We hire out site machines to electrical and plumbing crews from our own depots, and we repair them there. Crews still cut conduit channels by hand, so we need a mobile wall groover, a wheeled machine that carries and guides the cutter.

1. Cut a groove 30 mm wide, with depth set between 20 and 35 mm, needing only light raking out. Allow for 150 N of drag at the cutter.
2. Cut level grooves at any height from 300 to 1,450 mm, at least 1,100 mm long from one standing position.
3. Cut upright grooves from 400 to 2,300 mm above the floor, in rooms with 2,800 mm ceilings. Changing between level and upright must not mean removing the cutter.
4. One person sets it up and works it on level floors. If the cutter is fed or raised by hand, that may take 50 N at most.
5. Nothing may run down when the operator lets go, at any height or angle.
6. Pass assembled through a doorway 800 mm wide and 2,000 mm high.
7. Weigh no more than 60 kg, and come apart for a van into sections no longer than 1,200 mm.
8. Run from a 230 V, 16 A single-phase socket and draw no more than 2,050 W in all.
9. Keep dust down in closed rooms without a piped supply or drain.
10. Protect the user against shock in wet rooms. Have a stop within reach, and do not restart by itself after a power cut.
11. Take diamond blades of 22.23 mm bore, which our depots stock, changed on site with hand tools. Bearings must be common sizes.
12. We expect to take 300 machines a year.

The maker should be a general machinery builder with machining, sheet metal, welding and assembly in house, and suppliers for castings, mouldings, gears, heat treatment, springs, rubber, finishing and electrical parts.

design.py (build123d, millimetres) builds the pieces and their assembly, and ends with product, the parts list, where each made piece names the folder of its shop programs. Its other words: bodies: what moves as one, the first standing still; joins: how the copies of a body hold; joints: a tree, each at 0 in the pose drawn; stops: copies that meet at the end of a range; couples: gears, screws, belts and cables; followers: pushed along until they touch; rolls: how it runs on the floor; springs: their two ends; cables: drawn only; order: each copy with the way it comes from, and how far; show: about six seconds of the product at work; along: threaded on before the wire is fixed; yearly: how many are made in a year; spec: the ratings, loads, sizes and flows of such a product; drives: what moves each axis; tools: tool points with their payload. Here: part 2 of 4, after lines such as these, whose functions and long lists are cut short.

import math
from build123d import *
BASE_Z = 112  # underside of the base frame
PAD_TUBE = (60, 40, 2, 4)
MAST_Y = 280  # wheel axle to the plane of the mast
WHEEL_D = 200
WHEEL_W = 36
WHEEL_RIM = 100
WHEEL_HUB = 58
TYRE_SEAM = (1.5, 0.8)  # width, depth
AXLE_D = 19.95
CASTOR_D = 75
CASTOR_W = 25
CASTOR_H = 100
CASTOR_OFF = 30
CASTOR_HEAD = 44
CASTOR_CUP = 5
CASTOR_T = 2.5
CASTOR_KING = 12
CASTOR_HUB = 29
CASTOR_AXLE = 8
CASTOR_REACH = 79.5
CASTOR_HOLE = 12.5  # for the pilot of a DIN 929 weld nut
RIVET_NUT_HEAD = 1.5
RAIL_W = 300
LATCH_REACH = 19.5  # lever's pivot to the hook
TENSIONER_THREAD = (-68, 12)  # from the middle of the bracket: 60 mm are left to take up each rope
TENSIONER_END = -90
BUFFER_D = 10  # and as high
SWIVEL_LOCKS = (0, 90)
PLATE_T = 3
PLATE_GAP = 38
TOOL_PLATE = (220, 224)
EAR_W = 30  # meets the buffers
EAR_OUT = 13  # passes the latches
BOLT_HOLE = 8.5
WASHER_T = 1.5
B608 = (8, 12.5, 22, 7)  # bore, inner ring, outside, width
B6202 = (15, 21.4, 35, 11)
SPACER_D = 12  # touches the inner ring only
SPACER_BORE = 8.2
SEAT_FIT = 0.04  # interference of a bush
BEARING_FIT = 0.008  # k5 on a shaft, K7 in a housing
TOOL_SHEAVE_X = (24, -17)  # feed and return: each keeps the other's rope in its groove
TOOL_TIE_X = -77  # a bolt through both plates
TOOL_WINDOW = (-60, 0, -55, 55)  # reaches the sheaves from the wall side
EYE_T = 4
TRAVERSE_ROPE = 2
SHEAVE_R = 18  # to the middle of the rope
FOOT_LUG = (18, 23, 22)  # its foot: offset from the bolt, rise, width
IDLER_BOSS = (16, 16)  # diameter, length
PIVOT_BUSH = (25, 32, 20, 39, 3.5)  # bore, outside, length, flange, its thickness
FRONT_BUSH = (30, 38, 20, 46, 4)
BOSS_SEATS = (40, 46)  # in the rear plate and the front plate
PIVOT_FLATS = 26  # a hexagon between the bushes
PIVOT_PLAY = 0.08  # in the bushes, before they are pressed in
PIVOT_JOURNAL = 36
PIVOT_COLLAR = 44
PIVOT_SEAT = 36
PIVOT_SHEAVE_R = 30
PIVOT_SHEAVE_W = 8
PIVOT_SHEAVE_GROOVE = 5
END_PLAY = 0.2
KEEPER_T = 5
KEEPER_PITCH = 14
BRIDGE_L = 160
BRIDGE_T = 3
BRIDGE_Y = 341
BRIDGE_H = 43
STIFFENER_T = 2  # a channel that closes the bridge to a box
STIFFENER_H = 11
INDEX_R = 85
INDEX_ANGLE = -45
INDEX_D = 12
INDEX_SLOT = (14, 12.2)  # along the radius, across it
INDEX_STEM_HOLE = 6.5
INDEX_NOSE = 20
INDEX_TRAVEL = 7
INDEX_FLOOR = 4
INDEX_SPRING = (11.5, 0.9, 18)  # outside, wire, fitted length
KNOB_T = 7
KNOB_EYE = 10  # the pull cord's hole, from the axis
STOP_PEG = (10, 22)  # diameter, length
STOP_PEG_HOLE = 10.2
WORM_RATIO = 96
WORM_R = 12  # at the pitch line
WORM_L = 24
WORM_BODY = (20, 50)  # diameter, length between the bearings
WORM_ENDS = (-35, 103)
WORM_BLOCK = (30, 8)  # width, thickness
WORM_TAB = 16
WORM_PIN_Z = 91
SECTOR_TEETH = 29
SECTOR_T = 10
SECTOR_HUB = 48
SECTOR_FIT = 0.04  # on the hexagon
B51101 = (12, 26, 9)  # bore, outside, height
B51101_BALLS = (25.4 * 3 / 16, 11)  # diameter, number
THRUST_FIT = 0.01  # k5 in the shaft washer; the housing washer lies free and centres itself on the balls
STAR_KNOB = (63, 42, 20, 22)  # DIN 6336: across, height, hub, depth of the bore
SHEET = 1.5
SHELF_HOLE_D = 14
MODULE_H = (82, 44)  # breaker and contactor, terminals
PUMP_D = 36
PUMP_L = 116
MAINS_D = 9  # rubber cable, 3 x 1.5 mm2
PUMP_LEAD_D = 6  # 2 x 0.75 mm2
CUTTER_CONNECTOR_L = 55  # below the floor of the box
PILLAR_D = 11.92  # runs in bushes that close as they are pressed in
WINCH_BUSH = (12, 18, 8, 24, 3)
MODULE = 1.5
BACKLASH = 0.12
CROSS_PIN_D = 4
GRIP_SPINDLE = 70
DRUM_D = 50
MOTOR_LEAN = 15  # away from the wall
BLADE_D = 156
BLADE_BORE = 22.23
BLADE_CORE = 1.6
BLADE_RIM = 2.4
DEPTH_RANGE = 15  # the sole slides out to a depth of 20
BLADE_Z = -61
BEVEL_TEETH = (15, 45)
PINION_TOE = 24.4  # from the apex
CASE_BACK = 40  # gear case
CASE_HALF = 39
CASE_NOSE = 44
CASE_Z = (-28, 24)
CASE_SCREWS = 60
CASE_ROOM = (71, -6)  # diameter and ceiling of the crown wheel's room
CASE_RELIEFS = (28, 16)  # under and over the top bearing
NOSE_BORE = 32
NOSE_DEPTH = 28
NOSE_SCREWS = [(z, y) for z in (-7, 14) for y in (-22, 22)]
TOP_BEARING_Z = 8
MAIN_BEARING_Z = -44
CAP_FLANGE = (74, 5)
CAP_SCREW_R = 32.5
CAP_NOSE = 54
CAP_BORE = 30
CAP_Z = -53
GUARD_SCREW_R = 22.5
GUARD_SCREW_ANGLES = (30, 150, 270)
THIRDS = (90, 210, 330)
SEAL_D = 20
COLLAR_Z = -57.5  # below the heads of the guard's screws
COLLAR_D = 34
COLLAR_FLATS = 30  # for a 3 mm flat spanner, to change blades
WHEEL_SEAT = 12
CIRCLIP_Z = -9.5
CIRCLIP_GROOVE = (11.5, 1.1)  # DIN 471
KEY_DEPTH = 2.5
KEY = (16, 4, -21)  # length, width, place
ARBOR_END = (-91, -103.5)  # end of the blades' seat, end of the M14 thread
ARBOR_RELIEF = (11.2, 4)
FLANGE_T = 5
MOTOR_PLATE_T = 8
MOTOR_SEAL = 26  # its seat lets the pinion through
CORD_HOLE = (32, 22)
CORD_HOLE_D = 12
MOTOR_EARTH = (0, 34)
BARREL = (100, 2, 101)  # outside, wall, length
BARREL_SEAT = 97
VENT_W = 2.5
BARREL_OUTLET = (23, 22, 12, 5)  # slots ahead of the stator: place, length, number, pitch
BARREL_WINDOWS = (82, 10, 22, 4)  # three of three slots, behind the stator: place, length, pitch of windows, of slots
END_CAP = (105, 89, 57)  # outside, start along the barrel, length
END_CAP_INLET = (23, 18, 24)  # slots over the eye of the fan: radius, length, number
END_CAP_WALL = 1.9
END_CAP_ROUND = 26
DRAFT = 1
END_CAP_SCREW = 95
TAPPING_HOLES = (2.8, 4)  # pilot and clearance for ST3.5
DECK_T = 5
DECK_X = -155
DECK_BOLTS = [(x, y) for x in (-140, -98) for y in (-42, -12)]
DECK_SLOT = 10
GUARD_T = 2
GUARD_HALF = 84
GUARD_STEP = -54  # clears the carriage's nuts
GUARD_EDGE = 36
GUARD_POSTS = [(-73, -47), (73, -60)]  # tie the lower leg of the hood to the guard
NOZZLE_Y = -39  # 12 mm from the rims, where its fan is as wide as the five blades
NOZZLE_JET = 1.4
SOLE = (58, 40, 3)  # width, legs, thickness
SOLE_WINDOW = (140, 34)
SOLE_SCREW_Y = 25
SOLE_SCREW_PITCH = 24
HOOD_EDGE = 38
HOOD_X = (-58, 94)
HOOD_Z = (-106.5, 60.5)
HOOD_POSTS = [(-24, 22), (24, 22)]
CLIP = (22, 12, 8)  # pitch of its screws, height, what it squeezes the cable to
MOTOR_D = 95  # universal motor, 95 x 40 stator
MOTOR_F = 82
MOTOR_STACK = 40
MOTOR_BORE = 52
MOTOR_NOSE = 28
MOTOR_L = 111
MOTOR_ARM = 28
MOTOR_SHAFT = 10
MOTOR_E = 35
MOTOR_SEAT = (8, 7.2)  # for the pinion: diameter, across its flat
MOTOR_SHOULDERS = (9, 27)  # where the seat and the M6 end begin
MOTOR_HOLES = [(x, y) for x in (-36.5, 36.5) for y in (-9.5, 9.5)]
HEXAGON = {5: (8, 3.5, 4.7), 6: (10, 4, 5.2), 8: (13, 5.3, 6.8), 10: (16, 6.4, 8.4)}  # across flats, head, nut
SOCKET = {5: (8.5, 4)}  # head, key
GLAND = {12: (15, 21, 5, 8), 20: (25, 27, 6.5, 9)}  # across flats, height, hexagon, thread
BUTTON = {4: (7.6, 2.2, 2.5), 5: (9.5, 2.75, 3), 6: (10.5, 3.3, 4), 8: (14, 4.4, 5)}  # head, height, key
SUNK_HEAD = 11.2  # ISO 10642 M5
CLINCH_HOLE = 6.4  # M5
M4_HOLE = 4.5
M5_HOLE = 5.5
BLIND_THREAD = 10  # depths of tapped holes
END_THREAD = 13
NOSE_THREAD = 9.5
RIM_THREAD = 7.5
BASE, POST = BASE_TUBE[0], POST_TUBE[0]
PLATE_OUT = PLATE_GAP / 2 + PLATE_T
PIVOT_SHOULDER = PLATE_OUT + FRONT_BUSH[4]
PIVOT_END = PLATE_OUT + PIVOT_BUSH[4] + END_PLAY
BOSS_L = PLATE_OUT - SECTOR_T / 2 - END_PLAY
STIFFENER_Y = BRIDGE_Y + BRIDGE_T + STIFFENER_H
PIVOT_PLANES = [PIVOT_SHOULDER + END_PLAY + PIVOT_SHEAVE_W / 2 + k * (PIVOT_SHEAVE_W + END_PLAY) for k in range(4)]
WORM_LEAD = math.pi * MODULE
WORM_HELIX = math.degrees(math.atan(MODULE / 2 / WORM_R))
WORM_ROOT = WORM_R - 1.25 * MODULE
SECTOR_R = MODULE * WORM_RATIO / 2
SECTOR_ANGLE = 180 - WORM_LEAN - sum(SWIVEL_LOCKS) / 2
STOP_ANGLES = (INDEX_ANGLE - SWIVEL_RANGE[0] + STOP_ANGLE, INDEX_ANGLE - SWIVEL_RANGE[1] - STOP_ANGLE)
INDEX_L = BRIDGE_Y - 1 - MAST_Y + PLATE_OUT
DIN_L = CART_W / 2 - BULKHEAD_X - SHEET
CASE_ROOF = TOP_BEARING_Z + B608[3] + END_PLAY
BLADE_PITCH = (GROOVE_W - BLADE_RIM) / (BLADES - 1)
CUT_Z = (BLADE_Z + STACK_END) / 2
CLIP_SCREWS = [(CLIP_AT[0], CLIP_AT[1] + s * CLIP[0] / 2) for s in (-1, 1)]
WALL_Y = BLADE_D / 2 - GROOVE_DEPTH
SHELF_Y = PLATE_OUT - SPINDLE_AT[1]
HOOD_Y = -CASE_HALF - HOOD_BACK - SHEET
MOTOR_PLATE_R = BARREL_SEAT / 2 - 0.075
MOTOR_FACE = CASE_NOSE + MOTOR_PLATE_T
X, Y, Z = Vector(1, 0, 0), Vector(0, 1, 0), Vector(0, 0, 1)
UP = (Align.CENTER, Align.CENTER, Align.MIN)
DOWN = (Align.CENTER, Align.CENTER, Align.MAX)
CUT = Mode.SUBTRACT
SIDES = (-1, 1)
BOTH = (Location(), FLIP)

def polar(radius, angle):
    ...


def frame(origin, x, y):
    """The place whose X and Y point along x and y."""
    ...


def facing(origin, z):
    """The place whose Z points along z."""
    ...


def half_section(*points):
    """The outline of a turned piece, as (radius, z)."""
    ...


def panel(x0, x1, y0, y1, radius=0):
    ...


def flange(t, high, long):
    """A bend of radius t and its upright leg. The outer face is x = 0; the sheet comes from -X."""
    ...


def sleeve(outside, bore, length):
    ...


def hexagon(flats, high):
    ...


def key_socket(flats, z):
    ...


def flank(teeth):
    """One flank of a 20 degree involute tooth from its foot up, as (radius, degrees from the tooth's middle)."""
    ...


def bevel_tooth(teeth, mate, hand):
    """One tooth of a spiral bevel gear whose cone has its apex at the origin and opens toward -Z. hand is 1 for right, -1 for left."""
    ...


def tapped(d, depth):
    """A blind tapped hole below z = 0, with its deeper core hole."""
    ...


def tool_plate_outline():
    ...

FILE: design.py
def make_tool_rear_plate():
    with BuildPart() as plate:
        extrude(tool_plate_outline(), PLATE_T)
        with Locations(*[(x, 0) for x in (*TOOL_SHEAVE_X, TOOL_TIE_X)]):
            Hole(BOLT_HOLE / 2)
    return plate.part


def make_tool_front_plate():
    with BuildPart() as plate:
        extrude(tool_plate_outline(), PLATE_T)
        extrude(panel(-EAR_W / 2, EAR_W / 2, -TOOL_PLATE[1] / 2 - EAR_OUT, 0, 3), PLATE_T)
        extrude(panel(*TOOL_WINDOW, 10), PLATE_T, mode=CUT)
        with Locations((TOOL_TIE_X, 0)):
            Hole(BOLT_HOLE / 2)
    return plate.part


def boss(seat, bush):
    """Holds one bush of the pivot. It is welded into a lift plate, flush with the outer face at z = 0."""
    bore, r = (bush[1] - SEAT_FIT) / 2, seat / 2
    with BuildPart() as ring:
        revolve(half_section((bore + 0.5, 0), (r - 0.5, 0), (r, -0.5), (r, -PLATE_T), (r + 2, -PLATE_T), (r + 2, -BOSS_L), (bore, -BOSS_L), (bore, -0.5)), Axis.Z)
    return ring.part


def make_rear_boss():
    return boss(BOSS_SEATS[0], PIVOT_BUSH)


def make_front_boss():
    return boss(BOSS_SEATS[1], FRONT_BUSH)


def make_idler_boss():
    """Its nose, at z = 0, bears on the idler's inner ring. It is welded aslant into the lift front plate, from between the plates."""
    r, length = IDLER_BOSS[0] / 2, IDLER_BOSS[1]
    bore, nose = B608[0] / 2, SPACER_D / 2
    with BuildPart() as stub:
        revolve(half_section((bore, 0), (nose, 0), (nose, -WASHER_T), (r, -WASHER_T), (r, -length), (bore, -length)), Axis.Z)  # M8
    return stub.part


def pivot_hexagon():
    with BuildSketch() as flats:
        RegularPolygon((PIVOT_FLATS - SECTOR_FIT) / 2, 6, major_radius=False, rotation=-SECTOR_ANGLE)
        fillet(flats.vertices(), 2.5)
    return flats.sketch


def pivot_blank():
    end, step, web, top = -PIVOT_END, PLATE_OUT - BOSS_L, BRIDGE_Y - MAST_Y, STIFFENER_Y - MAST_Y
    collar = PIVOT_PLANES[-1] + PIVOT_SHEAVE_W / 2 + END_PLAY
    rear, front, journal, seat = (PIVOT_BUSH[0] - PIVOT_PLAY) / 2, (FRONT_BUSH[0] - PIVOT_PLAY) / 2, PIVOT_JOURNAL / 2, PIVOT_SEAT / 2
    with BuildPart() as blank:
        revolve(half_section((0, end), (rear - 1, end), (rear, end + 1), (rear, -step), (front - 0.3, -step), (front - 0.3, step), (front, step + 1),
                             (front, PIVOT_SHOULDER), (journal - 0.5, PIVOT_SHOULDER), (journal, PIVOT_SHOULDER + 0.5), (journal, collar),
                             (PIVOT_COLLAR / 2, collar), (PIVOT_COLLAR / 2, web), (seat, web), (seat, top - 0.5), (seat - 0.5, top), (0, top)), Axis.Z)
    return blank.part


def make_pivot():
    """Its z runs from the plane of the mast toward the wall. It is welded into both skins of the bridge."""
    with BuildPart() as pivot:
        add(pivot_blank())
        with BuildSketch():
            Circle(PIVOT_JOURNAL / 2)
            add(pivot_hexagon(), mode=CUT)
        extrude(amount=PLATE_OUT - BOSS_L, both=True, mode=CUT)
        with Locations(facing((0, 0, -PIVOT_END), -Z)):
            with GridLocations(0, KEEPER_PITCH, 1, 2):
                add(tapped(5, END_THREAD), mode=CUT)
    return pivot.part


def sector_blank():
    half, tip = 180 * SECTOR_TEETH / WORM_RATIO, SECTOR_R + MODULE
    with BuildSketch() as blank:
        with BuildLine():
            Polyline(polar(tip, half), (-SECTOR_HUB / 4, 0), polar(tip, -half))
            CenterArc((0, 0), tip, -half, 2 * half)
        make_face()
        Circle(SECTOR_HUB / 2)
    return blank.sketch


def sector_gap():
    """The room between two teeth, along +X. It leans with the worm's thread."""
    step = 180 / WORM_RATIO
    twist = math.degrees(SECTOR_T / 2 * math.tan(math.radians(WORM_HELIX)) / SECTOR_R)
    with BuildPart() as gap:
        for end in SIDES:
            with BuildSketch(Plane.XY.offset(end * SECTOR_T / 2)):
                with BuildLine():
                    low, high = ([polar(r, s * (step - a) + end * twist) for r, a in flank(WORM_RATIO)] for s in SIDES)
                    Spline(low)
                    Polyline(low[-1], polar(SECTOR_R + 2 * MODULE, end * twist), high[-1])
                    Spline(high)
                    Line(high[0], low[0])
                make_face()
        loft()
    return gap.part


def make_worm_sector():
    with BuildPart() as sector:
        extrude(sector_blank(), SECTOR_T / 2, both=True)
        with Locations(*[Rot(0, 0, (k - SECTOR_TEETH / 2) * 360 / WORM_RATIO) for k in range(SECTOR_TEETH + 1)]):
            add(sector_gap(), mode=CUT)
        extrude(key_socket(PIVOT_FLATS, 0), SECTOR_T / 2, both=True, mode=CUT)
    return sector.part


def worm_groove(radius):
    """Width of the worm's groove at a radius."""
    return WORM_LEAD / 2 + BACKLASH + 2 * (radius - WORM_R) * math.tan(math.radians(20))


def worm_turn():
    side = [(r, worm_groove(r) / 2) for r in (WORM_ROOT, WORM_R + 1.2 * MODULE)]
    with BuildPart() as turn:
        with BuildLine() as path:
            Helix(WORM_LEAD, WORM_LEAD, WORM_R)
        sweep(half_section(*side, *[(r, -z) for r, z in reversed(side)]), path.line, is_frenet=True)
    return turn.part


def make_worm():
    low, top = WORM_ENDS
    r, seat, body, half = PILLAR_D / 2, (B51101[0] + THRUST_FIT) / 2, WORM_BODY[0] / 2, WORM_BODY[1] / 2
    turn, turns = worm_turn(), math.ceil(WORM_L / 2 / WORM_LEAD + 0.4)
    with BuildPart() as worm:
        Cylinder(WORM_R + MODULE, WORM_L)
        for k in range(-turns, turns):
            with Locations((0, 0, k * WORM_LEAD)):
                add(turn, mode=CUT)
        revolve(half_section((0, low), (r - 0.8, low), (r, low + 0.8), (r, -half), (body, -half), (body, half), (seat, half), (seat, half + 3.5),
                             (r, half + 5), (r, top - 0.8), (r - 0.8, top), (0, top)), Axis.Z)
        with Locations(facing((0, 0, WORM_PIN_Z), Y)):
            Hole(CROSS_PIN_D / 2)
    return worm.part


def make_worm_block():
    """Its two tabs stand in slots of the lift plates."""
    with BuildPart() as block:
        with BuildSketch():
            Rectangle(WORM_BLOCK[0], PLATE_GAP - END_PLAY)
            RectangleRounded(WORM_TAB, 2 * PLATE_OUT, 0.5)
        extrude(amount=WORM_BLOCK[1])
        Hole((WINCH_BUSH[1] - SEAT_FIT) / 2)
    return block.part


def make_pivot_keeper():
    with BuildPart() as keeper:
        Cylinder(38 / 2, KEEPER_T, align=UP)
        with Locations((0, 0, KEEPER_T)):
            with GridLocations(0, KEEPER_PITCH, 1, 2):
                CounterSinkHole(M5_HOLE / 2, SUNK_HEAD / 2, counter_sink_angle=90)
    return keeper.part


def make_pivot_sheave():
    """The groove is two ropes wide, so that a rope can pass itself."""
    root, rim = PIVOT_SHEAVE_R - TRAVERSE_ROPE / 2, PIVOT_SHEAVE_R + 2.5
    side = [(root, PIVOT_SHEAVE_GROOVE / 2), (rim, PIVOT_SHEAVE_GROOVE / 2), (rim, PIVOT_SHEAVE_W / 2), (PIVOT_JOURNAL / 2 + 0.1, PIVOT_SHEAVE_W / 2)]
    with BuildPart() as sheave:
        revolve(half_section(*side, *[(r, -z) for r, z in reversed(side)]), Axis.Z)
    return sheave.part


def make_bridge():
    """Carries the rail clear of the pivot, so that the tool carriage passes. Its y points down."""
    half = RAIL_W / 2 + BRIDGE_T
    with BuildPart() as bridge:
        Box(BRIDGE_L, 2 * half - 4 * BRIDGE_T, BRIDGE_T, align=UP)
        with PolarLocations(half, 2, 90):
            add(flange(BRIDGE_T, BRIDGE_H, BRIDGE_L))
        Hole(PIVOT_SEAT / 2 + 0.1)
        with BuildSketch():
            with Locations(*[Rot(0, 0, turn - INDEX_ANGLE) * Pos(INDEX_R, 0) for turn in SWIVEL_LOCKS]):
                SlotOverall(*INDEX_SLOT)
            with Locations(*[polar(INDEX_R, -angle) for angle in STOP_ANGLES]):
                Circle(STOP_PEG_HOLE / 2)
        extrude(amount=BRIDGE_T, mode=CUT)
    return bridge.part


def make_bridge_stiffener():
    """Welded all round to the bridge, it makes a box that the wall's push on the cutter cannot twist."""
    length = RAIL_W - 2 * END_PLAY
    with BuildPart() as channel:
        Box(BRIDGE_L - 4 * STIFFENER_T, length, STIFFENER_T, align=UP)
        with PolarLocations(BRIDGE_L / 2, 2):
            add(flange(STIFFENER_T, STIFFENER_H, length))
        chamfer(channel.edges().filter_by(Axis.X).group_by(Axis.Z)[-1], BRIDGE_T)  # clears the bends of the bridge
        Hole(PIVOT_SEAT / 2 + 0.1)
        with Locations(*[polar(INDEX_R, angle) for angle in STOP_ANGLES]):
            Hole(STOP_PEG_HOLE / 2)
    return channel.part


def make_stop_peg():
    with BuildPart() as peg:
        Cylinder(STOP_PEG[0] / 2, STOP_PEG[1], align=UP)
    return peg.part


def make_index_guide():
    r, stem, front = INDEX_NOSE / 2 - 0.01, INDEX_STEM_HOLE / 2, PLATE_T + PLATE_GAP
    with BuildPart() as guide:
        revolve(half_section((stem, 0), (r - 0.5, 0), (r, 0.5), (r, PLATE_T), (r + 2, PLATE_T), (r + 2, front), (r, front), (r, INDEX_L - 0.5),
                             (r - 0.5, INDEX_L), (INDEX_D / 2, INDEX_L), (INDEX_D / 2, INDEX_FLOOR), (stem, INDEX_FLOOR)), Axis.Z)
    return guide.part


def make_index_pin():
    r, tip = INDEX_D / 2 - 0.03, INDEX_L + INDEX_TRAVEL
    step, seat = INDEX_FLOOR + INDEX_TRAVEL, INDEX_FLOOR + INDEX_SPRING[2]
    with BuildPart() as pin:
        revolve(half_section((0, -KNOB_T), (2.3, -KNOB_T), (3, 0.7 - KNOB_T), (3, step), (4.5, step), (4.5, seat), (r, seat),
                             (r, tip - 1.5), (r - 1.5, tip), (0, tip)), Axis.Z)
    return pin.part


def make_index_spring():
    outside, wire, length = INDEX_SPRING
    return sleeve(outside, outside - 2 * wire, length)


def make_index_knob():
    with BuildPart() as knob:
        revolve(half_section((3, 0), (6, 0), (6, 3.5), (14, 3.5), (14, KNOB_T), (3, KNOB_T)), Axis.Z)  # M6
        with Locations((0, KNOB_EYE)):
            Hole(M4_HOLE / 2)  # for the pull cord
    return knob.part


# ---- Cutter


def make_cutter_shelf():
    with BuildPart() as shelf:
        with BuildSketch() as outline:
            add(panel(DECK_X, HOOD_X[0] - 8, SHELF_Y, 4))
            fillet(outline.vertices().group_by(Axis.Y)[-1], 8)
            with Locations(*DECK_BOLTS):
                Circle(BOLT_HOLE / 2, mode=CUT)
        extrude(amount=DECK_T)
    return shelf.part


def nose_x(y, reach=CASE_NOSE):
    """Where the face that carries the motor crosses y."""
    lean = math.radians(MOTOR_LEAN)
    return (reach + y * math.sin(lean)) / math.cos(lean)


def make_cutter_deck():
    near, reach = SHELF_Y + 4, CASE_NOSE - 0.3
    with BuildPart() as deck:
        with BuildSketch() as outline:
            Polygon((DECK_X, near), (nose_x(near, reach), near), (nose_x(CASE_HALF, reach), CASE_HALF), (-CASE_BACK, CASE_HALF), (DECK_X, 4), align=None)
            fillet(outline.vertices(), 5)
            Circle(CAP_NOSE / 2 + 0.2, mode=CUT)
            with GridLocations(CASE_SCREWS, CASE_SCREWS, 2, 2):
                Circle(M5_HOLE / 2, mode=CUT)
            with PolarLocations(CAP_SCREW_R, 2):
                Circle(M4_HOLE / 2, mode=CUT)
            with Locations(*[(x, y - DECK_SLOT / 2) for x, y in DECK_BOLTS]):
                SlotCenterToCenter(DECK_SLOT, BOLT_HOLE, rotation=90, mode=CUT)  # set the cutter toward the wall
        extrude(amount=DECK_T)
    return deck.part


def motor_axis(along=0):
    """A place on the motor's axis: Z points from the spindle to the motor, X is up."""
    way = Vector(*polar(1, -MOTOR_LEAN))
    return Plane(way * along, Z, way).location


def make_gear_case():
    low, top = CASE_Z
    with BuildPart() as case:
        with BuildSketch(Plane.XY.offset(low)) as outline:
            Polygon((-CASE_BACK, -CASE_HALF), (nose_x(-CASE_HALF), -CASE_HALF), (nose_x(CASE_HALF), CASE_HALF), (-CASE_BACK, CASE_HALF), align=None)
            fillet(outline.vertices(), 4)
        extrude(amount=top - low)
        for d, ceiling in ((CAP_FLANGE[0], low + CAP_FLANGE[1]), CASE_ROOM, (CASE_RELIEFS[0], TOP_BEARING_Z),
                           (B608[2] - BEARING_FIT, CASE_ROOF), (CASE_RELIEFS[1], CASE_ROOF + 1)):
            with Locations((0, 0, low)):
                Cylinder(d / 2, ceiling - low, align=UP, mode=CUT)
        with Locations(motor_axis(CASE_NOSE)):
            Cylinder(NOSE_BORE / 2, NOSE_DEPTH, align=DOWN, mode=CUT)
            with Locations(*NOSE_SCREWS):
                add(tapped(5, NOSE_THREAD), mode=CUT)
        with Locations(facing((0, 0, low), -Z)):
            with GridLocations(CASE_SCREWS, CASE_SCREWS, 2, 2):
                add(tapped(5, END_THREAD), mode=CUT)
        with Locations(*[Pos(x, y, top) for x, y in (*HOOD_POSTS, *CLIP_SCREWS)], facing((0, -CASE_HALF, 0), -Y)):
            add(tapped(5, BLIND_THREAD), mode=CUT)
    return case.part


def make_bearing_cap():
    low, top, seat = CASE_Z[0], CASE_Z[0] + CAP_FLANGE[1], (B6202[2] - BEARING_FIT) / 2
    rim = CAP_FLANGE[0] / 2 - 0.025
    with BuildPart() as cap:
        revolve(half_section((seat + 0.5, CAP_Z), (CAP_NOSE / 2 - 0.5, CAP_Z), (CAP_NOSE / 2, CAP_Z + 0.5), (CAP_NOSE / 2, low), (rim, low),
                             (rim, top - 0.5), (rim - 0.5, top), (seat + 0.5, top), (seat, top - 1), (seat, MAIN_BEARING_Z), (CAP_BORE / 2, MAIN_BEARING_Z),
                             (CAP_BORE / 2, CAP_Z + 7), (seat, CAP_Z + 7), (seat, CAP_Z + 1)), Axis.Z)
        with Locations(facing((0, 0, CAP_Z), -Z)):
            with PolarLocations(GUARD_SCREW_R, 3, GUARD_SCREW_ANGLES[0]):
                add(tapped(4, BLIND_THREAD), mode=CUT)
        with PolarLocations(CAP_SCREW_R, 2):
            Hole(4 / 2)  # M4: holds cap and guard against turning
    return cap.part


def make_spindle():
    shoulder, end = ARBOR_END
    arbor, seat, top = 22.2 / 2, WHEEL_SEAT / 2, TOP_BEARING_Z + B608[3]  # for blades of 22.23 bore, with an M14 nut
    step = MAIN_BEARING_Z + B6202[3]
    main, tail = (B6202[0] + BEARING_FIT) / 2, (B608[0] + BEARING_FIT) / 2
    with BuildPart() as spindle:
        revolve(half_section((0, end), (5.7, end), (7, end + 1.3), (7, shoulder), (arbor - 0.5, shoulder), (arbor, shoulder + 0.5), (arbor, BLADE_Z),
                             (COLLAR_D / 2, BLADE_Z), (COLLAR_D / 2, COLLAR_Z), (SEAL_D / 2, COLLAR_Z),
                             (SEAL_D / 2, MAIN_BEARING_Z - 1), (SEAL_D / 2 - 0.4, MAIN_BEARING_Z),
                             (main, MAIN_BEARING_Z), (main, step - 0.5), (main - 0.5, step), (seat, step), (seat, TOP_BEARING_Z - 0.5),
                             (seat - 0.5, TOP_BEARING_Z), (tail, TOP_BEARING_Z), (tail, top - 0.5), (tail - 0.5, top), (0, top)), Axis.Z)
        for (root, width), z in ((CIRCLIP_GROOVE, CIRCLIP_Z), (ARBOR_RELIEF, shoulder - ARBOR_RELIEF[1])):
            with Locations((0, 0, z)):
                add(sleeve(SEAL_D, root, width), mode=CUT)
        with BuildSketch(Plane((0, seat, KEY[2]), Z, Y)):
            SlotOverall(KEY[0], KEY[1])
        extrude(amount=-KEY_DEPTH, mode=CUT)  # DIN 6885 keyway
        with BuildSketch(Plane.XY.offset(BLADE_Z)):
            with GridLocations(COLLAR_FLATS + COLLAR_D, 0, 2, 1):
                Rectangle(COLLAR_D, COLLAR_D)
        extrude(amount=COLLAR_Z - BLADE_Z, mode=CUT)
    return spindle.part


def make_blade_spacer():
    return sleeve(36, 22.3, BLADE_PITCH - BLADE_CORE)


def make_blade_flange():
    with BuildPart() as disc:
        revolve(half_section((7.1, 0), (18, 0), (18, FLANGE_T - 0.5), (17.5, FLANGE_T), (11.25, FLANGE_T), (11.25, FLANGE_T - 1.5), (7.1, FLANGE_T - 1.5)), Axis.Z)
    return disc.part


def barrel_screws(z, radius):
    return [Rot(0, 0, angle) * facing((radius, 0, z), X) for angle in THIRDS]


def make_motor_plate():
    r, pilot, bore = MOTOR_PLATE_R, NOSE_BORE / 2 - 0.025, MOTOR_SEAL / 2
    with BuildPart() as plate:
        revolve(half_section((bore, -3), (pilot - 0.5, -3), (pilot, -2.5), (pilot, 0), (r, 0), (r, MOTOR_PLATE_T - 0.5), (r - 0.5, MOTOR_PLATE_T),
                             (bore + 0.4, MOTOR_PLATE_T), (bore, MOTOR_PLATE_T - 0.7)), Axis.Z)
        with Locations(*[Pos(x, y, MOTOR_PLATE_T) for x, y in NOSE_SCREWS], *[facing((x, y, 0), -Z) for x, y in MOTOR_HOLES]):
            CounterSinkHole(M5_HOLE / 2, SUNK_HEAD / 2, counter_sink_angle=90)
        with Locations(CORD_HOLE):
            Hole(CORD_HOLE_D / 2)
        with Locations(MOTOR_EARTH):
            Hole(5 / 2)  # M5
        with Locations(*barrel_screws(MOTOR_PLATE_T / 2, r)):
            add(tapped(4, RIM_THREAD), mode=CUT)
    return plate.part


def barrel_vents():
    """The slots that let the cooling air out on the side away from the wall, as (x, z, length)."""
    (z, length, count, pitch), (window_z, window_l, apart, close) = BARREL_OUTLET, BARREL_WINDOWS
    return [*[((k - (count - 1) / 2) * pitch, z, length) for k in range(count)],
            *[(n * apart + k * close, window_z, window_l) for n in (-1, 0, 1) for k in (-1, 0, 1)]]


def make_motor_barrel():
    outside, wall, length = BARREL
    with BuildPart() as barrel:
        add(sleeve(outside, outside - 2 * wall, length))
        Cylinder(BARREL_SEAT / 2, MOTOR_PLATE_T, align=UP, mode=CUT)
        with BuildSketch(Plane.XZ):
            for x, z, slot in barrel_vents():
                with Locations((x, z)):
                    SlotOverall(slot, VENT_W, rotation=90)
        extrude(amount=-outside, mode=CUT)
        with Locations(*barrel_screws(MOTOR_PLATE_T / 2, outside / 2)):
            Hole(M4_HOLE / 2, 2 * wall)
        with Locations(*barrel_screws(END_CAP_SCREW, outside / 2)):
            Hole(TAPPING_HOLES[0] / 2, 2 * wall)
    return barrel.part


def end_cap_dome(inset):
    outside, _, length = END_CAP
    with BuildPart() as dome:
        with BuildSketch():
            Circle(outside / 2 - inset)
        extrude(amount=length - inset, taper=DRAFT)
        fillet(dome.edges().sort_by(Axis.Z)[-1], END_CAP_ROUND - inset)
    return dome.part


def end_cap_moulding():
    with BuildPart() as cap:
        add(end_cap_dome(0))
        add(end_cap_dome(END_CAP_WALL), mode=CUT)
        with BuildSketch(Plane.XY.offset(END_CAP[2])):
            with PolarLocations(END_CAP_INLET[0], END_CAP_INLET[2]):
                SlotOverall(END_CAP_INLET[1], VENT_W)  # the fan draws air here, far from the spray, and the cap turns it along the motor
        extrude(amount=-10, mode=CUT)
    return cap.part


def make_motor_end_cap():
    outside, start, _ = END_CAP
    with BuildPart() as cap:
        add(end_cap_moulding())
        with Locations(*barrel_screws(END_CAP_SCREW - start, outside / 2)):
            Hole(TAPPING_HOLES[1] / 2, 2 * END_CAP_WALL)
    return cap.part


def guard_nuts():
    """Outside the guard's end walls: the places of the water nozzle and of the sole's four screws."""
    return [facing((-GUARD_HALF, -NOZZLE_Y, CAP_Z - CUT_Z), -X),
            *[facing((s * GUARD_HALF, -SOLE_SCREW_Y, CAP_Z - CUT_Z + e * SOLE_SCREW_PITCH / 2), X * s) for s in SIDES for e in SIDES]]


def make_blade_guard():
    """Roof and end walls round the blades. It hangs upside down, so its y points away from the wall."""
    near, far, step = -GUARD_EDGE, -HOOD_Y - SHEET - 2, -GUARD_STEP
    half, high = GUARD_HALF - 2 * GUARD_T, CAP_Z - HOOD_Z[0] - SHEET - 0.5
    with BuildPart() as guard:
        with BuildSketch():
            Polygon((-half, near), (half, near), (half, far), (HOOD_X[0] + 2, far), (HOOD_X[0] + 2, step), (-half, step), align=None)
            Circle(36 / 2, mode=CUT)
            with PolarLocations(GUARD_SCREW_R, 3, GUARD_SCREW_ANGLES[0]):
                Circle(M4_HOLE / 2, mode=CUT)
            with Locations(*[(x, -y) for x, y in GUARD_POSTS]):
                Circle(M5_HOLE / 2, mode=CUT)
        extrude(amount=GUARD_T)
        for turn, side, end in ((0, 1, far), (180, -1, step)):
            with Locations(Location((side * GUARD_HALF, (near + end) / 2, 0), turn)):
                add(flange(GUARD_T, high, end - near))
        with Locations(*guard_nuts()):
            Hole(CLINCH_HOLE / 2, 2 * GUARD_T)
    return guard.part


def make_sole():
    """Slides on the wall, at z = 0. Its slotted legs are clamped to the guard and set the depth of the groove."""
    width, legs, t = SOLE
    with BuildPart() as sole:
        with BuildSketch():
            Rectangle(2 * (GUARD_HALF - t), width)
            RectangleRounded(*SOLE_WINDOW, 3, mode=CUT)
        extrude(amount=t)
        with PolarLocations(GUARD_HALF + t, 2):
            add(flange(t, legs, width))
        fillet(sole.edges().filter_by(Axis.X).group_by(Axis.Z)[-1], 6)
        with BuildSketch(Plane.YZ):
            with Locations(*[(s * SOLE_SCREW_PITCH / 2, WALL_Y - SOLE_SCREW_Y + DEPTH_RANGE / 2) for s in SIDES]):
                SlotCenterToCenter(DEPTH_RANGE, M5_HOLE, rotation=90)
        extrude(amount=GUARD_HALF + t, both=True, mode=CUT)
    return sole.part


def make_hood():
    """It ends short of the wall. Its y points down and its z toward the wall."""
    (x0, x1), deep = HOOD_X, HOOD_EDGE - HOOD_Y
    top, bottom = -HOOD_Z[1], -HOOD_Z[0]
    with BuildPart() as hood:
        extrude(panel(x0, x1, top + 2 * SHEET, bottom - 2 * SHEET), SHEET)
        with Locations(Location(((x0 + x1) / 2, top, 0), -90), Location(((x0 + x1) / 2, bottom, 0), 90)):
            add(flange(SHEET, deep, x1 - x0))
        with BuildSketch(Plane((0, bottom, -HOOD_Y), X, -Y)):
            add(panel(-GUARD_HALF, x0, GUARD_STEP, HOOD_EDGE))
        extrude(amount=SHEET)
        fillet(hood.edges().filter_by(Axis.Y).group_by(Axis.Z)[-1], 12)
        with Locations(Pos(0, 0), *[facing((x, leg, y - HOOD_Y), Y) for leg, posts in ((top, HOOD_POSTS), (bottom, GUARD_POSTS)) for x, y in posts]):
            Hole(M5_HOLE / 2, 2 * SHEET)
    return hood.part


# ---- Standard parts


def shank(d, length):
    with BuildPart() as rod:
        Cylinder(d / 2, length, align=DOWN)
        chamfer(rod.edges().sort_by(Axis.Z)[0], min(0.6, 0.12 * d))
    return rod.part


def make_hex_bolt(d, length):
    with BuildPart() as bolt:
        add(hexagon(*HEXAGON[d][:2]))
        add(shank(d, length))
    return bolt.part


def make_cap_screw(d, length):
    head, key = SOCKET[d]
    with BuildPart() as screw:
        Cylinder(head / 2, d, align=UP)
        chamfer(screw.edges().sort_by(Axis.Z)[-1], 0.5)
        extrude(key_socket(key, d), -0.55 * d, mode=CUT)
        add(shank(d, length))
    return screw.part


def make_button_screw(d, length):
    head, high, key = BUTTON[d]
    with BuildPart() as screw:
        with BuildSketch(Plane.XZ):
            with BuildLine():
                Polyline((0.62 * key, high), (0, high), (0, 0), (head / 2, 0), (head / 2, 0.15 * high))
                RadiusArc((head / 2, 0.15 * high), (0.62 * key, high), -0.5 * head)
            make_face()
        revolve(axis=Axis.Z)
        extrude(key_socket(key, high), -0.6 * high, mode=CUT)
        add(shank(d, length))
    return screw.part


def make_sunk_screw():
    with BuildPart() as screw:
        Cone(5 / 2, SUNK_HEAD / 2, (SUNK_HEAD - 5) / 2, align=DOWN)
        add(shank(5, 16))
        extrude(key_socket(3, 0), -2.2, mode=CUT)
    return screw.part


def make_tapping_screw():
    with BuildPart() as screw:
        revolve(half_section((0, -9.5), (0.35, -9.5), (1.75, -6.7), (1.75, 0), (3.3, 0), (3.3, 1.7), (2.25, 2.9), (0, 2.9)), Axis.Z)
        with BuildSketch(Plane.XY.offset(2.9)):
            Rectangle(3.6, 0.8)
            Rectangle(0.8, 3.6)
        extrude(amount=-1.6, mode=CUT)
    return screw.part


def make_set_screw():
    with BuildPart() as screw:
        add(shank(4, 5))
        extrude(key_socket(2, 0), -2, mode=CUT)
    return screw.part


def make_grip_screw():
    with BuildPart() as screw:
        Cylinder(10 / 2, GRIP_SPINDLE, align=UP)
        with Locations((0, 0, GRIP_SPINDLE)):
            Cylinder(16 / 2, 7, align=UP)
        chamfer(screw.edges().sort_by(Axis.Z)[-1], 0.8)
        extrude(key_socket(5, GRIP_SPINDLE + 7), -4, mode=CUT)
        add(shank(8, 13))
    return screw.part


def make_nut(d, flats=None, high=None):
    with BuildPart() as nut:
        add(hexagon(flats or HEXAGON[d][0], high or HEXAGON[d][2]))
        Hole(d / 2)
    return nut.part


def make_lock_nut(d):
    flats, _, high = HEXAGON[d]
    with BuildPart() as nut:
        add(hexagon(flats, high))
        with Locations((0, 0, high)):
            Cone(0.47 * flats, 0.4 * flats, 0.3 * d, align=UP)
        Hole(d / 2)
    return nut.part


def make_weld_nut():
    with BuildPart() as nut:
        add(hexagon(17, 8))
        Cylinder(CASTOR_HOLE / 2 - 0.05, 1.15, align=DOWN)
        Hole(10 / 2)
    return nut.part


def make_washer():
    return sleeve(16, 8.4, 1.6)


def make_earth_washer():
    return sleeve(10, 5.3, 1)


def make_bearing_washer():
    return sleeve(SPACER_D, SPACER_BORE, WASHER_T)


def make_rivet_nut():
    with BuildPart() as nut:
        revolve(half_section((3, -14), (4.1, -14), (4.5, -13.6), (4.5, 0), (6.5, 0), (6.5, RIVET_NUT_HEAD), (3.6, RIVET_NUT_HEAD), (3.6, -7.5), (3, -7.5)), Axis.Z)
    return nut.part


def make_clinch_nut():
    with BuildPart() as nut:
        Cylinder(8.7 / 2, 2, align=UP)
        Cylinder(CLINCH_HOLE / 2, 0.9, align=DOWN)
        Hole(5 / 2)
    return nut.part


def make_weld_stud(d, length):
    with BuildPart() as stud:
        Cylinder(d / 2, length, align=UP)
        chamfer(stud.edges().sort_by(Axis.Z)[-1], 0.5)
        Cylinder(d / 2 + 0.75, 1, align=UP)
    return stud.part


def make_spring_pin(d, length):
    with BuildPart() as pin:
        Cylinder(d / 2, length)
        chamfer(pin.edges().filter_by(GeomType.CIRCLE), 0.1 * d)
        Hole(0.3 * d)
        with Locations((0, -d / 2)):
            Box(0.12 * d, d, length, mode=CUT)
    return pin.part


def make_standoff(length):
    with BuildPart() as standoff:
        add(hexagon(8, length))
        add(shank(5, 8))
        with Locations((0, 0, length)):
            Hole(5 / 2, 10)
    return standoff.part


def make_key():
    with BuildPart() as key:
        with BuildSketch():
            SlotOverall(KEY[0], KEY[1])
        extrude(amount=KEY[1])
    return key.part


def make_circlip():
    with BuildPart() as ring:
        with BuildSketch():
            with Locations((0, 0.4)):
                Circle(7.2)
            with Locations((-2.9, -6.8), (2.9, -6.8)):
                Circle(1.9)
                Circle(0.8, mode=CUT)
            Circle(11.5 / 2, mode=CUT)
            Rectangle(2.4, 12, align=(Align.CENTER, Align.MAX), mode=CUT)
        extrude(amount=1)
    return ring.part


def make_inner_ring(bearing):
    return sleeve(bearing[1], bearing[0], bearing[3])


def make_outer_ring(bearing):
    with BuildPart() as ring:
        Cylinder(bearing[2] / 2, bearing[3], align=UP)
        chamfer(ring.edges().filter_by(GeomType.CIRCLE), 0.3)
        Hole(bearing[1] / 2 + 0.2)
    return ring.part

def thrust_washer(bore, outside):
    (shaft, housing, high), ball = B51101, B51101_BALLS[0]
    with BuildPart() as washer:
        add(sleeve(outside, bore, (high - 0.55 * ball) / 2))
        fillet(washer.edges().filter_by(GeomType.CIRCLE).group_by(Axis.Z)[0], 0.3)
        with Locations((0, 0, high / 2 + 0.02 * (ball - 1))):
            Torus((shaft + housing) / 4, 0.52 * ball, mode=CUT)
    return washer.part


def make_thrust_race():
    return thrust_washer(B51101[0], B51101[1] - 0.2)


def make_thrust_balls():
    (ball, count), track = B51101_BALLS, sum(B51101[:2]) / 4
    with BuildPart() as balls:
        Cylinder(track + 0.58 * ball, 0.35 * ball)  # the cage
        Hole(track - 0.58 * ball)
        with PolarLocations(track, count):
            Sphere(ball / 2)
    return balls.part


def make_thrust_washer():
    return thrust_washer(B51101[0] + 1, B51101[1])


def make_star_knob():
    across, high, hub, deep = STAR_KNOB
    with BuildPart() as knob:
        with BuildSketch(Plane.XY.offset(high)) as star:
            Circle(across / 2)
            with PolarLocations(0.56 * across, 7):
                Circle(0.15 * across, mode=CUT)
            fillet(star.vertices(), 0.06 * across)
        extrude(amount=-high / 2)
        fillet(knob.faces().sort_by(Axis.Z)[-1].edges(), 3)
        Cylinder(hub / 2, high / 2, align=UP)
        Cylinder(WINCH_BUSH[0] / 2, deep, align=UP, mode=CUT)
        with Locations(facing((0, 0, WORM_PIN_Z - WORM_ENDS[1] + deep), Y)):
            Hole(CROSS_PIN_D / 2)
    return knob.part


def make_bush(bore, outside, length, rim, thick):
    with BuildPart() as bush:
        Cylinder(rim / 2, thick, align=UP)
        Cylinder(outside / 2, length - thick, align=DOWN)
        chamfer(bush.edges().sort_by(Axis.Z)[0], 0.4)
        Hole(bore / 2)
    return bush.part


def make_shaft_seal(shaft, outside):
    lip, rim = shaft / 2, outside / 2
    with BuildPart() as seal:
        revolve(half_section((rim - 0.5, 0), (rim, 0.7), (rim, 6.3), (rim - 0.5, 7), (rim - 2.1, 7), (rim - 2.1, 2), (lip + 2.1, 2), (lip + 2.1, 4.2),
                             (lip + 2.8, 4.6), (lip + 2.1, 6.6), (lip + 1.6, 6.6), (lip, 5), (lip + 1.4, 2), (lip + 1.5, 0)), Axis.Z)
    return seal.part


def make_buffer():
    with BuildPart() as buffer:
        Cylinder(BUFFER_D / 2, BUFFER_D, align=UP)
        fillet(buffer.edges().sort_by(Axis.Z)[-1], 1)
        add(shank(4, 10))
    return buffer.part


def make_rope_eye():
    with BuildPart() as eye:
        Cylinder(17 / 2, EYE_T)
        with Locations(facing((0, 7, 0), Y)):
            Cylinder(6.5 / 2, 33, align=UP)
        Hole(8.2 / 2)
    return eye.part


def make_tensioner():
    top = TENSIONER_THREAD[1]
    with BuildPart() as stud:
        revolve(half_section((0, TENSIONER_END), (2, TENSIONER_END), (2.5, TENSIONER_END + 2), (2.5, top - 0.5), (2, top), (0, top)), Axis.Z)
    return stud.part


def make_rope_coil(d, turns):
    with BuildPart() as coil:
        with BuildSketch(Plane.XZ):
            with Locations(*[(DRUM_D / 2 + 0.49 * d, (k + 0.5) * d) for k in range(turns)]):
                Circle(0.48 * d)
            add(panel(DRUM_D / 2, DRUM_D / 2 + 0.6 * d, 0, turns * d))
        revolve(axis=Axis.Z)
    return coil.part


# ---- Wheels and latches


def make_tyre():
    with BuildPart() as tyre:
        Cylinder(WHEEL_D / 2, WHEEL_W)
        fillet(tyre.edges().filter_by(GeomType.CIRCLE), 12)
        Hole(WHEEL_RIM / 2)
        chamfer(tyre.edges().filter_by(GeomType.CIRCLE).filter_by(lambda e: abs(e.radius - WHEEL_RIM / 2) < 0.1), 4)
        with Locations((0, 0, -TYRE_SEAM[0] / 2)):
            add(sleeve(WHEEL_D, WHEEL_D - 2 * TYRE_SEAM[1], TYRE_SEAM[0]), mode=CUT)
    return tyre.part


def make_wheel_centre():
    with BuildPart() as centre:
        with BuildSketch():
            Circle(WHEEL_RIM / 2)
            Circle(WHEEL_RIM / 2 - 6, mode=CUT)
            with PolarLocations(30, 5):
                Rectangle(32, 8)
        extrude(amount=WHEEL_W / 2 - 4, both=True)
        Cylinder(WHEEL_RIM / 2, 5)
        Cylinder(40 / 2, WHEEL_HUB)
        Hole(20.2 / 2)
    return centre.part


def make_axle_cap():
    with BuildPart() as cap:
        Cylinder(36 / 2, 12, align=UP)
        fillet(cap.edges().sort_by(Axis.Z)[-1], 5)
        Hole(AXLE_D / 2 - 0.045, 2)  # the washer's teeth bite
        with Locations((0, 0, 2)):
            Cylinder(28 / 2, 8, align=UP, mode=CUT)
    return cap.part


def make_tube_plug():
    w, h, wall, r = PAD_TUBE
    with BuildPart() as plug:
        with BuildSketch():
            RectangleRounded(w, h, r)
        extrude(amount=5)
        fillet(plug.faces().sort_by(Axis.Z)[-1].edges(), 2)
        with BuildSketch():
            RectangleRounded(w - 2 * wall, h - 2 * wall, r - wall)
            Rectangle(w - 4 * wall, h - 4 * wall, mode=CUT)
        extrude(amount=-17)
    return plug.part


def make_castor_head():
    with BuildPart() as head:
        Cylinder(CASTOR_HEAD / 2, CASTOR_CUP, align=DOWN)
        fillet(head.edges().sort_by(Axis.Z)[-1], CASTOR_CUP / 2)
        Cylinder(CASTOR_KING / 2, CASTOR_CUP + CASTOR_T + 2.4, align=DOWN)
        with Locations((0, 0, -CASTOR_CUP - CASTOR_T - 0.4)):
            Cylinder(CASTOR_KING / 2 + 2.5, 2, align=DOWN)  # the king pin's riveted end
        add(shank(10, 25), rotation=(180, 0, 0))
    return head.part


def make_castor_fork():
    top, axle = -CASTOR_CUP - 0.2, CASTOR_D / 2 - CASTOR_H
    with BuildPart() as fork:
        with BuildSketch(Plane.XY.offset(top)):
            Circle(CASTOR_HEAD / 2)
            Rectangle(30, CASTOR_HUB + 2 * CASTOR_T)
        extrude(amount=-CASTOR_T)
        with BuildSketch(*[Plane.XZ.offset(s * (CASTOR_HUB + CASTOR_T) / 2) for s in SIDES]):
            Polygon((15, top), (-15, top), (CASTOR_OFF - 8, axle - 6), (CASTOR_OFF + 10, axle + 2), align=None)
            with Locations((CASTOR_OFF, axle)):
                Circle(10.4)
        extrude(amount=CASTOR_T / 2, both=True)
        with BuildSketch(Plane.XZ):  # the brake pedal, released
            with Locations((CASTOR_OFF, axle)):
                Circle(CASTOR_D / 2 + 4.5)
                Circle(CASTOR_D / 2 + 2, mode=CUT)
                with Locations((0, CASTOR_D / 2)):
                    Rectangle(40, 22, mode=Mode.INTERSECT)
            add(panel(CASTOR_OFF + 19, CASTOR_REACH, axle + 34, axle + 37))
        extrude(amount=CASTOR_HUB / 2, both=True)
        with Locations(facing((CASTOR_OFF, 0, axle), Y)):
            Cylinder(6.8, CASTOR_HUB + 2 * CASTOR_T + 6)
            Cylinder(6.8, CASTOR_HUB, mode=CUT)
            Cylinder(CASTOR_AXLE / 2, CASTOR_HUB)
        Cylinder(CASTOR_KING / 2 + 0.1, 2 * (CASTOR_T - top), mode=CUT)
    return fork.part


def make_castor_wheel():
    with BuildPart() as wheel:
        with Locations(facing((CASTOR_OFF, 0, CASTOR_D / 2 - CASTOR_H), Y)):
            Cylinder(CASTOR_D / 2, CASTOR_W)
            fillet(wheel.edges().filter_by(GeomType.CIRCLE), 5)
            Hole(CASTOR_D * 0.37)
            Cylinder(CASTOR_D * 0.37, CASTOR_W / 2)
            Cylinder(CASTOR_AXLE * 1.15, CASTOR_HUB - 0.4)
            Hole(CASTOR_AXLE / 2 + 0.1)
    return wheel.part


def make_latch_base():
    with BuildPart() as base:
        extrude(panel(-33, 4, -5.3, 5.3), 1)
        with BuildSketch(Plane.XZ.offset(4.3), Plane.XZ.offset(-5.3)):
            add(panel(-4, 4, 0, 7))
            with Locations((0, 7)):
                Circle(4)
        extrude(amount=1)
        with Locations(facing((0, 0, 7), Y)):
            Cylinder(3 / 2, 14)  # the lever's rivet
    return base.part


def make_latch_lever():
    with BuildPart() as lever:
        with BuildSketch(Plane.XZ.offset(5.5), Plane.XZ.offset(-6.5)):
            Polygon((0, 12.5), (-28, 12.5), (-28, 10.5), (-8, 2.5), (0, 2), align=None)
            with Locations((0, 7)):
                Circle(5.5)
                Circle(3.1 / 2, mode=CUT)
            with Locations((-6, 5)):
                Circle(2.6 / 2, mode=CUT)  # the bail pulls below the rivet, past dead centre
        extrude(amount=1)
        with BuildSketch(Plane.XZ):
            Polygon((0, 11.5), (0, 12.5), (-32, 12.5), (-38, 14.5), (-38, 13.5), (-32, 11.5), align=None)
        extrude(amount=6.5, both=True)
    return lever.part


def make_latch_bail():
    wire, half = 2.5, 8.75
    with BuildPart() as bail:
        with BuildLine(Plane.XY.offset(5)) as path:
            end = LATCH_REACH + wire / 2
            FilletPolyline((-6, -5), (-6, -half), (end, -half), (end, half), (-6, half), (-6, 5), radius=2)
        with BuildSketch(Plane((-6, -5, 5), X, Y)):
            Circle(wire / 2)
        sweep(path=path.line)
    return bail.part


def make_latch_catch():
    with BuildPart() as catch:
        extrude(panel(0, 12.5, -10, 10, 1.5), 1)
        with BuildSketch(Plane.XZ):
            Polygon((-1, 0), (0, 0), (0, 6.5), (2, 8), (1.4, 8.8), (-1, 7), align=None)
        extrude(amount=5, both=True)
    return catch.part


# ---- Motor, bevel gears and blades


def make_motor_bridges():
    low = -MOTOR_NOSE - MOTOR_STACK
    with BuildPart() as bridges:
        with Locations((0, 0, -2.5), (0, 0, 2.5 - MOTOR_L)):
            Box(MOTOR_F, MOTOR_ARM, 5)
        for x in (4.5 - MOTOR_F / 2, MOTOR_F / 2 - 4.5):
            with Locations((x, 0, -MOTOR_NOSE / 2)):
                Box(9, MOTOR_ARM, MOTOR_NOSE)  # legs down to the stack
            with Locations((x, 0, (low - MOTOR_L) / 2)):
                Box(9, MOTOR_ARM, MOTOR_L + low)
            with Locations((x, 0, -MOTOR_L - 1.5)):
                Cylinder(3.5, 3)  # heads of the long screws
        with Locations((0, 0, -4), (0, 0, -MOTOR_L - 2)):
            Cylinder(MOTOR_D * 0.15, 8)  # bearing seats
        with Locations((0, 0, 2.5 - MOTOR_L)):
            Box(16, MOTOR_D * 0.9, 5)
        for s in SIDES:
            with Locations((0, s * 31.5, 12 - MOTOR_L)):
                Box(11, 27, 14)  # brush holder
            with Locations((0, s * 26, 12.5 - MOTOR_L)):
                Box(6.2, 20, 10.2, mode=CUT)
        with Locations(*MOTOR_HOLES):
            Hole(5 / 2, 10)
        Hole(MOTOR_SHAFT / 2 + 0.1)
    return bridges.part


def make_motor_brush():
    with BuildPart() as brush:
        Box(6, 19.7, 10, align=(Align.CENTER, Align.MAX, Align.CENTER))
    return brush.part


def make_motor_coils():
    with BuildPart() as coils:
        with BuildSketch(Plane.XY.offset(-MOTOR_NOSE - MOTOR_STACK - 0.2 * MOTOR_D)):
            Circle(MOTOR_D * 0.42)
            Circle(MOTOR_BORE / 2 + 2, mode=CUT)
            Rectangle(MOTOR_D, MOTOR_ARM + 2, mode=CUT)  # room for the legs
        extrude(amount=MOTOR_STACK + 0.4 * MOTOR_D)
        fillet(coils.edges().group_by(Axis.Z)[0] + coils.edges().group_by(Axis.Z)[-1], 1.5)
        with Locations((0, 0, -MOTOR_NOSE - MOTOR_STACK / 2)):
            Box(MOTOR_D * 0.4, MOTOR_D, MOTOR_STACK, mode=CUT)  # the poles go through
    return coils.part


def make_motor_stator():
    with BuildPart() as stator:
        with BuildSketch(Plane.XY.offset(-MOTOR_NOSE)):
            Circle(MOTOR_D / 2)
            Rectangle(MOTOR_F, MOTOR_D, mode=Mode.INTERSECT)
            Circle(MOTOR_BORE / 2, mode=CUT)
        extrude(amount=-MOTOR_STACK)
        add(make_motor_coils(), mode=CUT)
    return stator.part


def pinion_seat():
    d, across = MOTOR_SEAT
    with BuildSketch() as seat:
        Circle(d / 2)
        with Locations((across, 0)):
            Rectangle(d, d, mode=CUT)
    return seat.sketch


def make_motor_rotor():
    with BuildPart() as rotor:
        Cylinder(6 / 2, MOTOR_E, align=UP)  # M6
        extrude(pinion_seat(), MOTOR_SHOULDERS[1])
        with Locations((0, 0, MOTOR_SHOULDERS[0])):
            Cylinder(MOTOR_SHAFT / 2, MOTOR_SHOULDERS[0] + MOTOR_L + 20, align=DOWN)
        with Locations((0, 0, -MOTOR_NOSE - MOTOR_STACK / 2)):
            Cylinder(MOTOR_BORE / 2 - 0.5, MOTOR_STACK)
            Cylinder(MOTOR_BORE * 0.42, MOTOR_STACK + 0.26 * MOTOR_D)  # winding heads
        with Locations((0, 0, 14 - MOTOR_L)):
            Cylinder(MOTOR_D * 0.17, 16)  # commutator
            with PolarLocations(MOTOR_D * 0.17, 24):
                Box(1.5, 0.6, 16, mode=CUT)
        with Locations((0, 0, -MOTOR_L - 13)):
            Cylinder(MOTOR_SHAFT, 11)
            with PolarLocations(MOTOR_D * 0.24, 9):
                Box(MOTOR_D * 0.36, 1.5, 10)  # fan
        with Locations((0, 0, -MOTOR_L - 8.5)):
            Cylinder(MOTOR_D * 0.42, 1.5)
    return rotor.part


def make_bevel_pinion():
    """Its left-hand teeth push it against the shoulder of the motor's shaft."""
    back = MOTOR_SHOULDERS[0] - MOTOR_FACE
    with BuildPart() as pinion:
        revolve(half_section((0, back), (8.5, back), (8.5, -34.9), (9.5, -34.5), (6.7, -PINION_TOE), (0, -PINION_TOE)), Axis.Z)
        with PolarLocations(0, BEVEL_TEETH[0]):
            add(bevel_tooth(*BEVEL_TEETH, -1))
        extrude(pinion_seat(), back, mode=CUT)
        with Locations((0, 0, -PINION_TOE)):
            Cylinder(12 / 2, 2, align=UP, mode=CUT)  # seat of the nut
    return pinion.part


def make_crown_wheel():
    foot, bore = MAIN_BEARING_Z + B6202[3], WHEEL_SEAT / 2
    with BuildPart() as wheel:
        revolve(half_section((bore, foot), (10.5, foot), (10.5, -17), (33.4, -17), (33.4, -13.1), (24, -9.5), (bore, CIRCLIP_Z)), Axis.Z)
        with PolarLocations(0, BEVEL_TEETH[1], -MOTOR_LEAN):
            add(bevel_tooth(*reversed(BEVEL_TEETH), 1))
        extrude(panel(-KEY[1] / 2, KEY[1] / 2, 0, bore + 1.8), foot, mode=CUT)
    return wheel.part


def make_blade():
    with BuildPart() as blade:
        Cylinder(BLADE_D / 2, BLADE_RIM)
        Hole(BLADE_D / 2 - 10)
        Cylinder(BLADE_D / 2 - 10, BLADE_CORE)
        with PolarLocations(BLADE_D / 2, 12):
            Box(30, 3, BLADE_RIM, mode=CUT)  # gullets between the diamond segments
        Hole(BLADE_BORE / 2)
    return blade.part


# ---- Switchgear, leads and water


def make_din_rail():
    with BuildPart() as rail:  # EN 60715, 35 x 7.5
        side = [(13.5, 0), (13.5, 6.5), (17.5, 6.5), (17.5, 7.5), (12.5, 7.5), (12.5, 1)]
        with BuildSketch(Plane.YZ):
            Polygon(*side, *[(-y, z) for y, z in reversed(side)], align=None)
        extrude(amount=DIN_L / 2, both=True)
    return rail.part


def din_module(width, high, deep, poles):
    """A housing that clips on the rail, with a screw hole at both ends of each pole."""
    with BuildPart() as module:
        with BuildSketch(Plane.YZ):
            add(panel(-high / 2, high / 2, 3, deep, 1))
            add(panel(-17.5, 17.5, 6.5, 7.5), mode=CUT)
            add(panel(-17, 17, 0, 7), mode=CUT)
        extrude(amount=width / 2, both=True)
        with GridLocations(width / poles, high - 16, poles, 2):
            with Locations((0, 0, deep)):
                Hole(2.2, 6)
    return module.part


def make_breaker():
    with BuildPart() as breaker:
        add(din_module(17.6, MODULE_H[0], 52, 2))
        with Locations((0, 0, 52)):
            Box(17.6, 45, 18, align=UP)
        with Locations((0, 6, 70)):
            Box(12, 7, 7, align=UP)  # toggle
        with Locations((0, -12, 70)):
            Box(8, 6, 2, align=UP)  # test button
    return breaker.part


def make_contactor():
    with BuildPart() as contactor:
        add(din_module(35.6, MODULE_H[0], 52, 4))
        with Locations((0, 0, 52)):
            Box(35.6, 45, 16, align=UP)
    return contactor.part


def make_terminal_block():
    return din_module(42, MODULE_H[1], 44, 7)


def make_ring_terminal():
    with BuildPart() as terminal:
        Cylinder(9.5 / 2, 0.8, align=UP)
        extrude(panel(0, 10, -1.5, 1.5), 0.8)
        with Locations(facing((8, 0, 2.3), X)):
            Cylinder(4.4 / 2, 9, align=UP)
        Hole(5.3 / 2)
    return terminal.part


def make_gland(d, cable):
    flats, high, body, entry = GLAND[d]
    with BuildPart() as gland:
        Cylinder((flats - 1) / 2, high, align=UP)
        fillet(gland.edges().sort_by(Axis.Z)[-1], flats / 5)
        add(hexagon(flats, body))
        with Locations((0, 0, body + 1.5)):
            add(hexagon(flats, 1.5 * body))
        add(shank(d, entry))
        Hole(cable / 2 + 0.1)
    return gland.part


def make_grommet(hole, cable, wall):
    with BuildPart() as grommet:
        r, lip = hole / 2, hole / 2 + 1.2
        revolve(half_section((cable / 2, -1.5), (lip, -1.5), (lip, 0), (r, 0), (r, wall), (lip, wall), (r - 0.4, wall + 1.5), (cable / 2, wall + 1.5)), Axis.Z)
    return grommet.part


def make_shelf_grommet():
    r, lip = SHELF_HOLE_D / 2, 2
    with BuildPart() as grommet:
        with Locations((0, 0, lip / 2), (0, 0, -SHEET - lip / 2)):
            Cylinder(r + lip, lip)
        fillet(grommet.edges(), 0.8)
        Cylinder(r, SHEET, align=DOWN)
        Hole(r - lip)
        fillet(grommet.edges().filter_by(GeomType.CIRCLE).filter_by(lambda e: abs(e.radius - r + lip) < 0.01), 0.4)
    return grommet.part


def make_cord_clip():
    """A saddle that two screws draw down on the cutter's cable."""
    pitch, high, arch = CLIP
    with BuildPart() as clip:
        with BuildSketch():
            SlotCenterToCenter(pitch, 11, rotation=90)
        extrude(amount=high)
        with BuildSketch(Plane.YZ):
            SlotOverall(2 * arch, MAINS_D + 0.4, rotation=90)
        extrude(amount=high, both=True, mode=CUT)
        with GridLocations(0, pitch, 1, 2):
            Hole(M5_HOLE / 2)
    return clip.part


def make_stop_body():
    with BuildPart() as body:
        Cylinder(29.5 / 2, 9, align=UP)
        fillet(body.edges().sort_by(Axis.Z)[-1], 1.2)
        Cylinder(22 / 2, 13, align=DOWN)
        Box(10, 19, 42, align=DOWN)  # contact block
        with Locations((0, 0, -3)):
            Cylinder(18.3 / 2, 12, align=UP, mode=CUT)
    return body.part


def make_stop_head():
    with BuildPart() as head:
        with Locations((0, 0, 14)):
            Cylinder(30 / 2, 17, align=UP)
        fillet(head.edges().sort_by(Axis.Z)[-1], 4)
        with Locations((0, 0, 2)):
            Cylinder(18 / 2, 12, align=UP)
    return head.part


def panel_barrel(dome):
    """A 16 mm metal button or lamp with its terminal block."""
    with BuildPart() as unit:
        Cylinder(dome / 2, 10, align=UP)
        fillet(unit.edges().sort_by(Axis.Z)[-1], dome / 4)
        Cylinder(19 / 2, 4, align=UP)
        Cylinder(16 / 2, 15, align=DOWN)
        Cylinder(14 / 2, 24, align=DOWN)
    return unit.part


def make_start_button():
    return panel_barrel(12)


def make_pilot_lamp():
    return panel_barrel(16)


def make_pump_switch():
    with BuildPart() as switch:
        Box(29, 17.5, 20, align=DOWN)
        Cylinder(12 / 2, 10, align=UP)
        with Locations(Location((0, 0, 7), (0, -10, 0))):
            Cone(2, 2.8, 16, align=UP)
            with Locations((0, 0, 16)):
                Sphere(3)
    return switch.part


def make_mains_plug():
    with BuildPart() as plug:
        Box(30, 36, 48, align=DOWN)
        fillet(plug.edges(), 4)
        Hole(MAINS_D / 2, 20)  # cord grip
        with Locations((15, 0, -14), (15, -8, -33), (15, 8, -33)):
            Box(18, 1.8, 8, align=(Align.MIN, Align.CENTER, Align.CENTER))  # GB 1002 pins, 16 A
    return plug.part


def make_pump_connector():
    with BuildPart() as connector:
        Cylinder(15 / 2, 44)
        chamfer(connector.edges().filter_by(GeomType.CIRCLE), 3)
        Cylinder(19 / 2, 14)  # union nut
        Hole(PUMP_LEAD_D / 2 + 0.2)
    return connector.part


def make_cutter_connector():
    """The socket's thread goes through the floor of the crank box. It is drawn with its plug in."""
    flats, _, body, entry = GLAND[20]
    with BuildPart() as connector:
        Cylinder(24 / 2, CUTTER_CONNECTOR_L, align=UP)
        chamfer(connector.edges().sort_by(Axis.Z)[-1], 3)
        add(hexagon(flats, body))
        with Locations((0, 0, 20)):
            Cylinder(27 / 2, 12, align=UP)  # union nut
        add(shank(20, entry))
        with Locations(Pos(0, 0, CUTTER_CONNECTOR_L), facing((0, 0, -entry), -Z)):
            Hole(MAINS_D / 2, 20)  # cord grips
    return connector.part


def make_pump():
    with BuildPart() as pump:
        Cylinder(PUMP_D / 2, PUMP_L, align=UP)
        fillet(pump.edges().filter_by(GeomType.CIRCLE), 9)
        with Locations((0, 0, -8)):
            Cylinder(13 / 2, PUMP_L + 14, align=UP)  # push-in ports
            Hole(8 / 2, 16)
        with Locations((0, 0, PUMP_L + 6)):
            Hole(6 / 2, 14)
    return pump.part


def make_pump_band():
    """A cable tie round the pump and the post behind it."""
    reach = PUMP_D / 2 + POST
    with BuildPart() as band:
        with BuildSketch(mode=Mode.PRIVATE) as bundle:
            Circle(PUMP_D / 2)
            Polygon(polar(PUMP_D / 2, 102), (-reach, POST / 2), (-reach, -POST / 2), polar(PUMP_D / 2, -102), align=None)
        with BuildSketch():
            add(bundle.sketch)
            offset(amount=1.6)
            add(bundle.sketch, mode=CUT)
        extrude(amount=6, both=True)
    return band.part


def make_nozzle():
    with BuildPart() as nozzle:
        add(hexagon(12, 4))
        Cylinder(11.8 / 2, 18, align=UP)
        add(shank(5, 4))
        Hole(NOZZLE_JET / 2)
        with Locations((0, 0, 18)):
            Hole(2.5 / 2, 20)
        with Locations((0, 0, -4)):
            Box(0.8, 5, 1.2, mode=CUT)  # spreads the jet across the blades
    return nozzle.part


def make_water_cock():
    with BuildPart() as cock:
        Cylinder(14 / 2, 36)
        with Locations(facing((0, 0, 0), X)):
            Cylinder(5, 14, align=UP)
        with Locations(facing((22, 0, 0), Y)):
            Cylinder(13, 6)  # handle
        Hole(5 / 2)
    return cock.part


def make_hose_coupling():
    with BuildPart() as coupling:
        revolve(half_section((2.5, 0), (8, 0), (13, 6), (13, 26), (8, 30), (8, 42), (2.5, 42)), Axis.Z)
    return coupling.part


# ---- Places


def spot(place, *local):
    return tuple((place * Pos(*local)).position)


def way(place, local=Z):
    return (place * Pos(local)).position - place.position


def foot_block(rope, other, turn=0):
    """The place of a sheave under the base that leads an upright rope toward another."""
    out = (Vector(*rope) - Vector(*other)).normalized()
    return frame(Vector(*rope, BASE_Z - FOOT_LUG[1]) - out * SHEAVE_R, out, Z) * Rot(0, turn, 0)


def block_gap(layers):
    return sum(LAYER[name] for name in layers)


def stacked(kind):
    """The middle of each washer, sheave or spacer in the blocks. A sheave's lip faces outward."""
    heights = [(block, block_gap(layers[:k]) + (LAYER[name] - block_gap(layers)) / 2) for block, layers in BLOCKS
               for k, name in enumerate(layers) if name == kind]
    return [block * Pos(0, 0, z) * BOTH[z > 0] for block, z in heights]
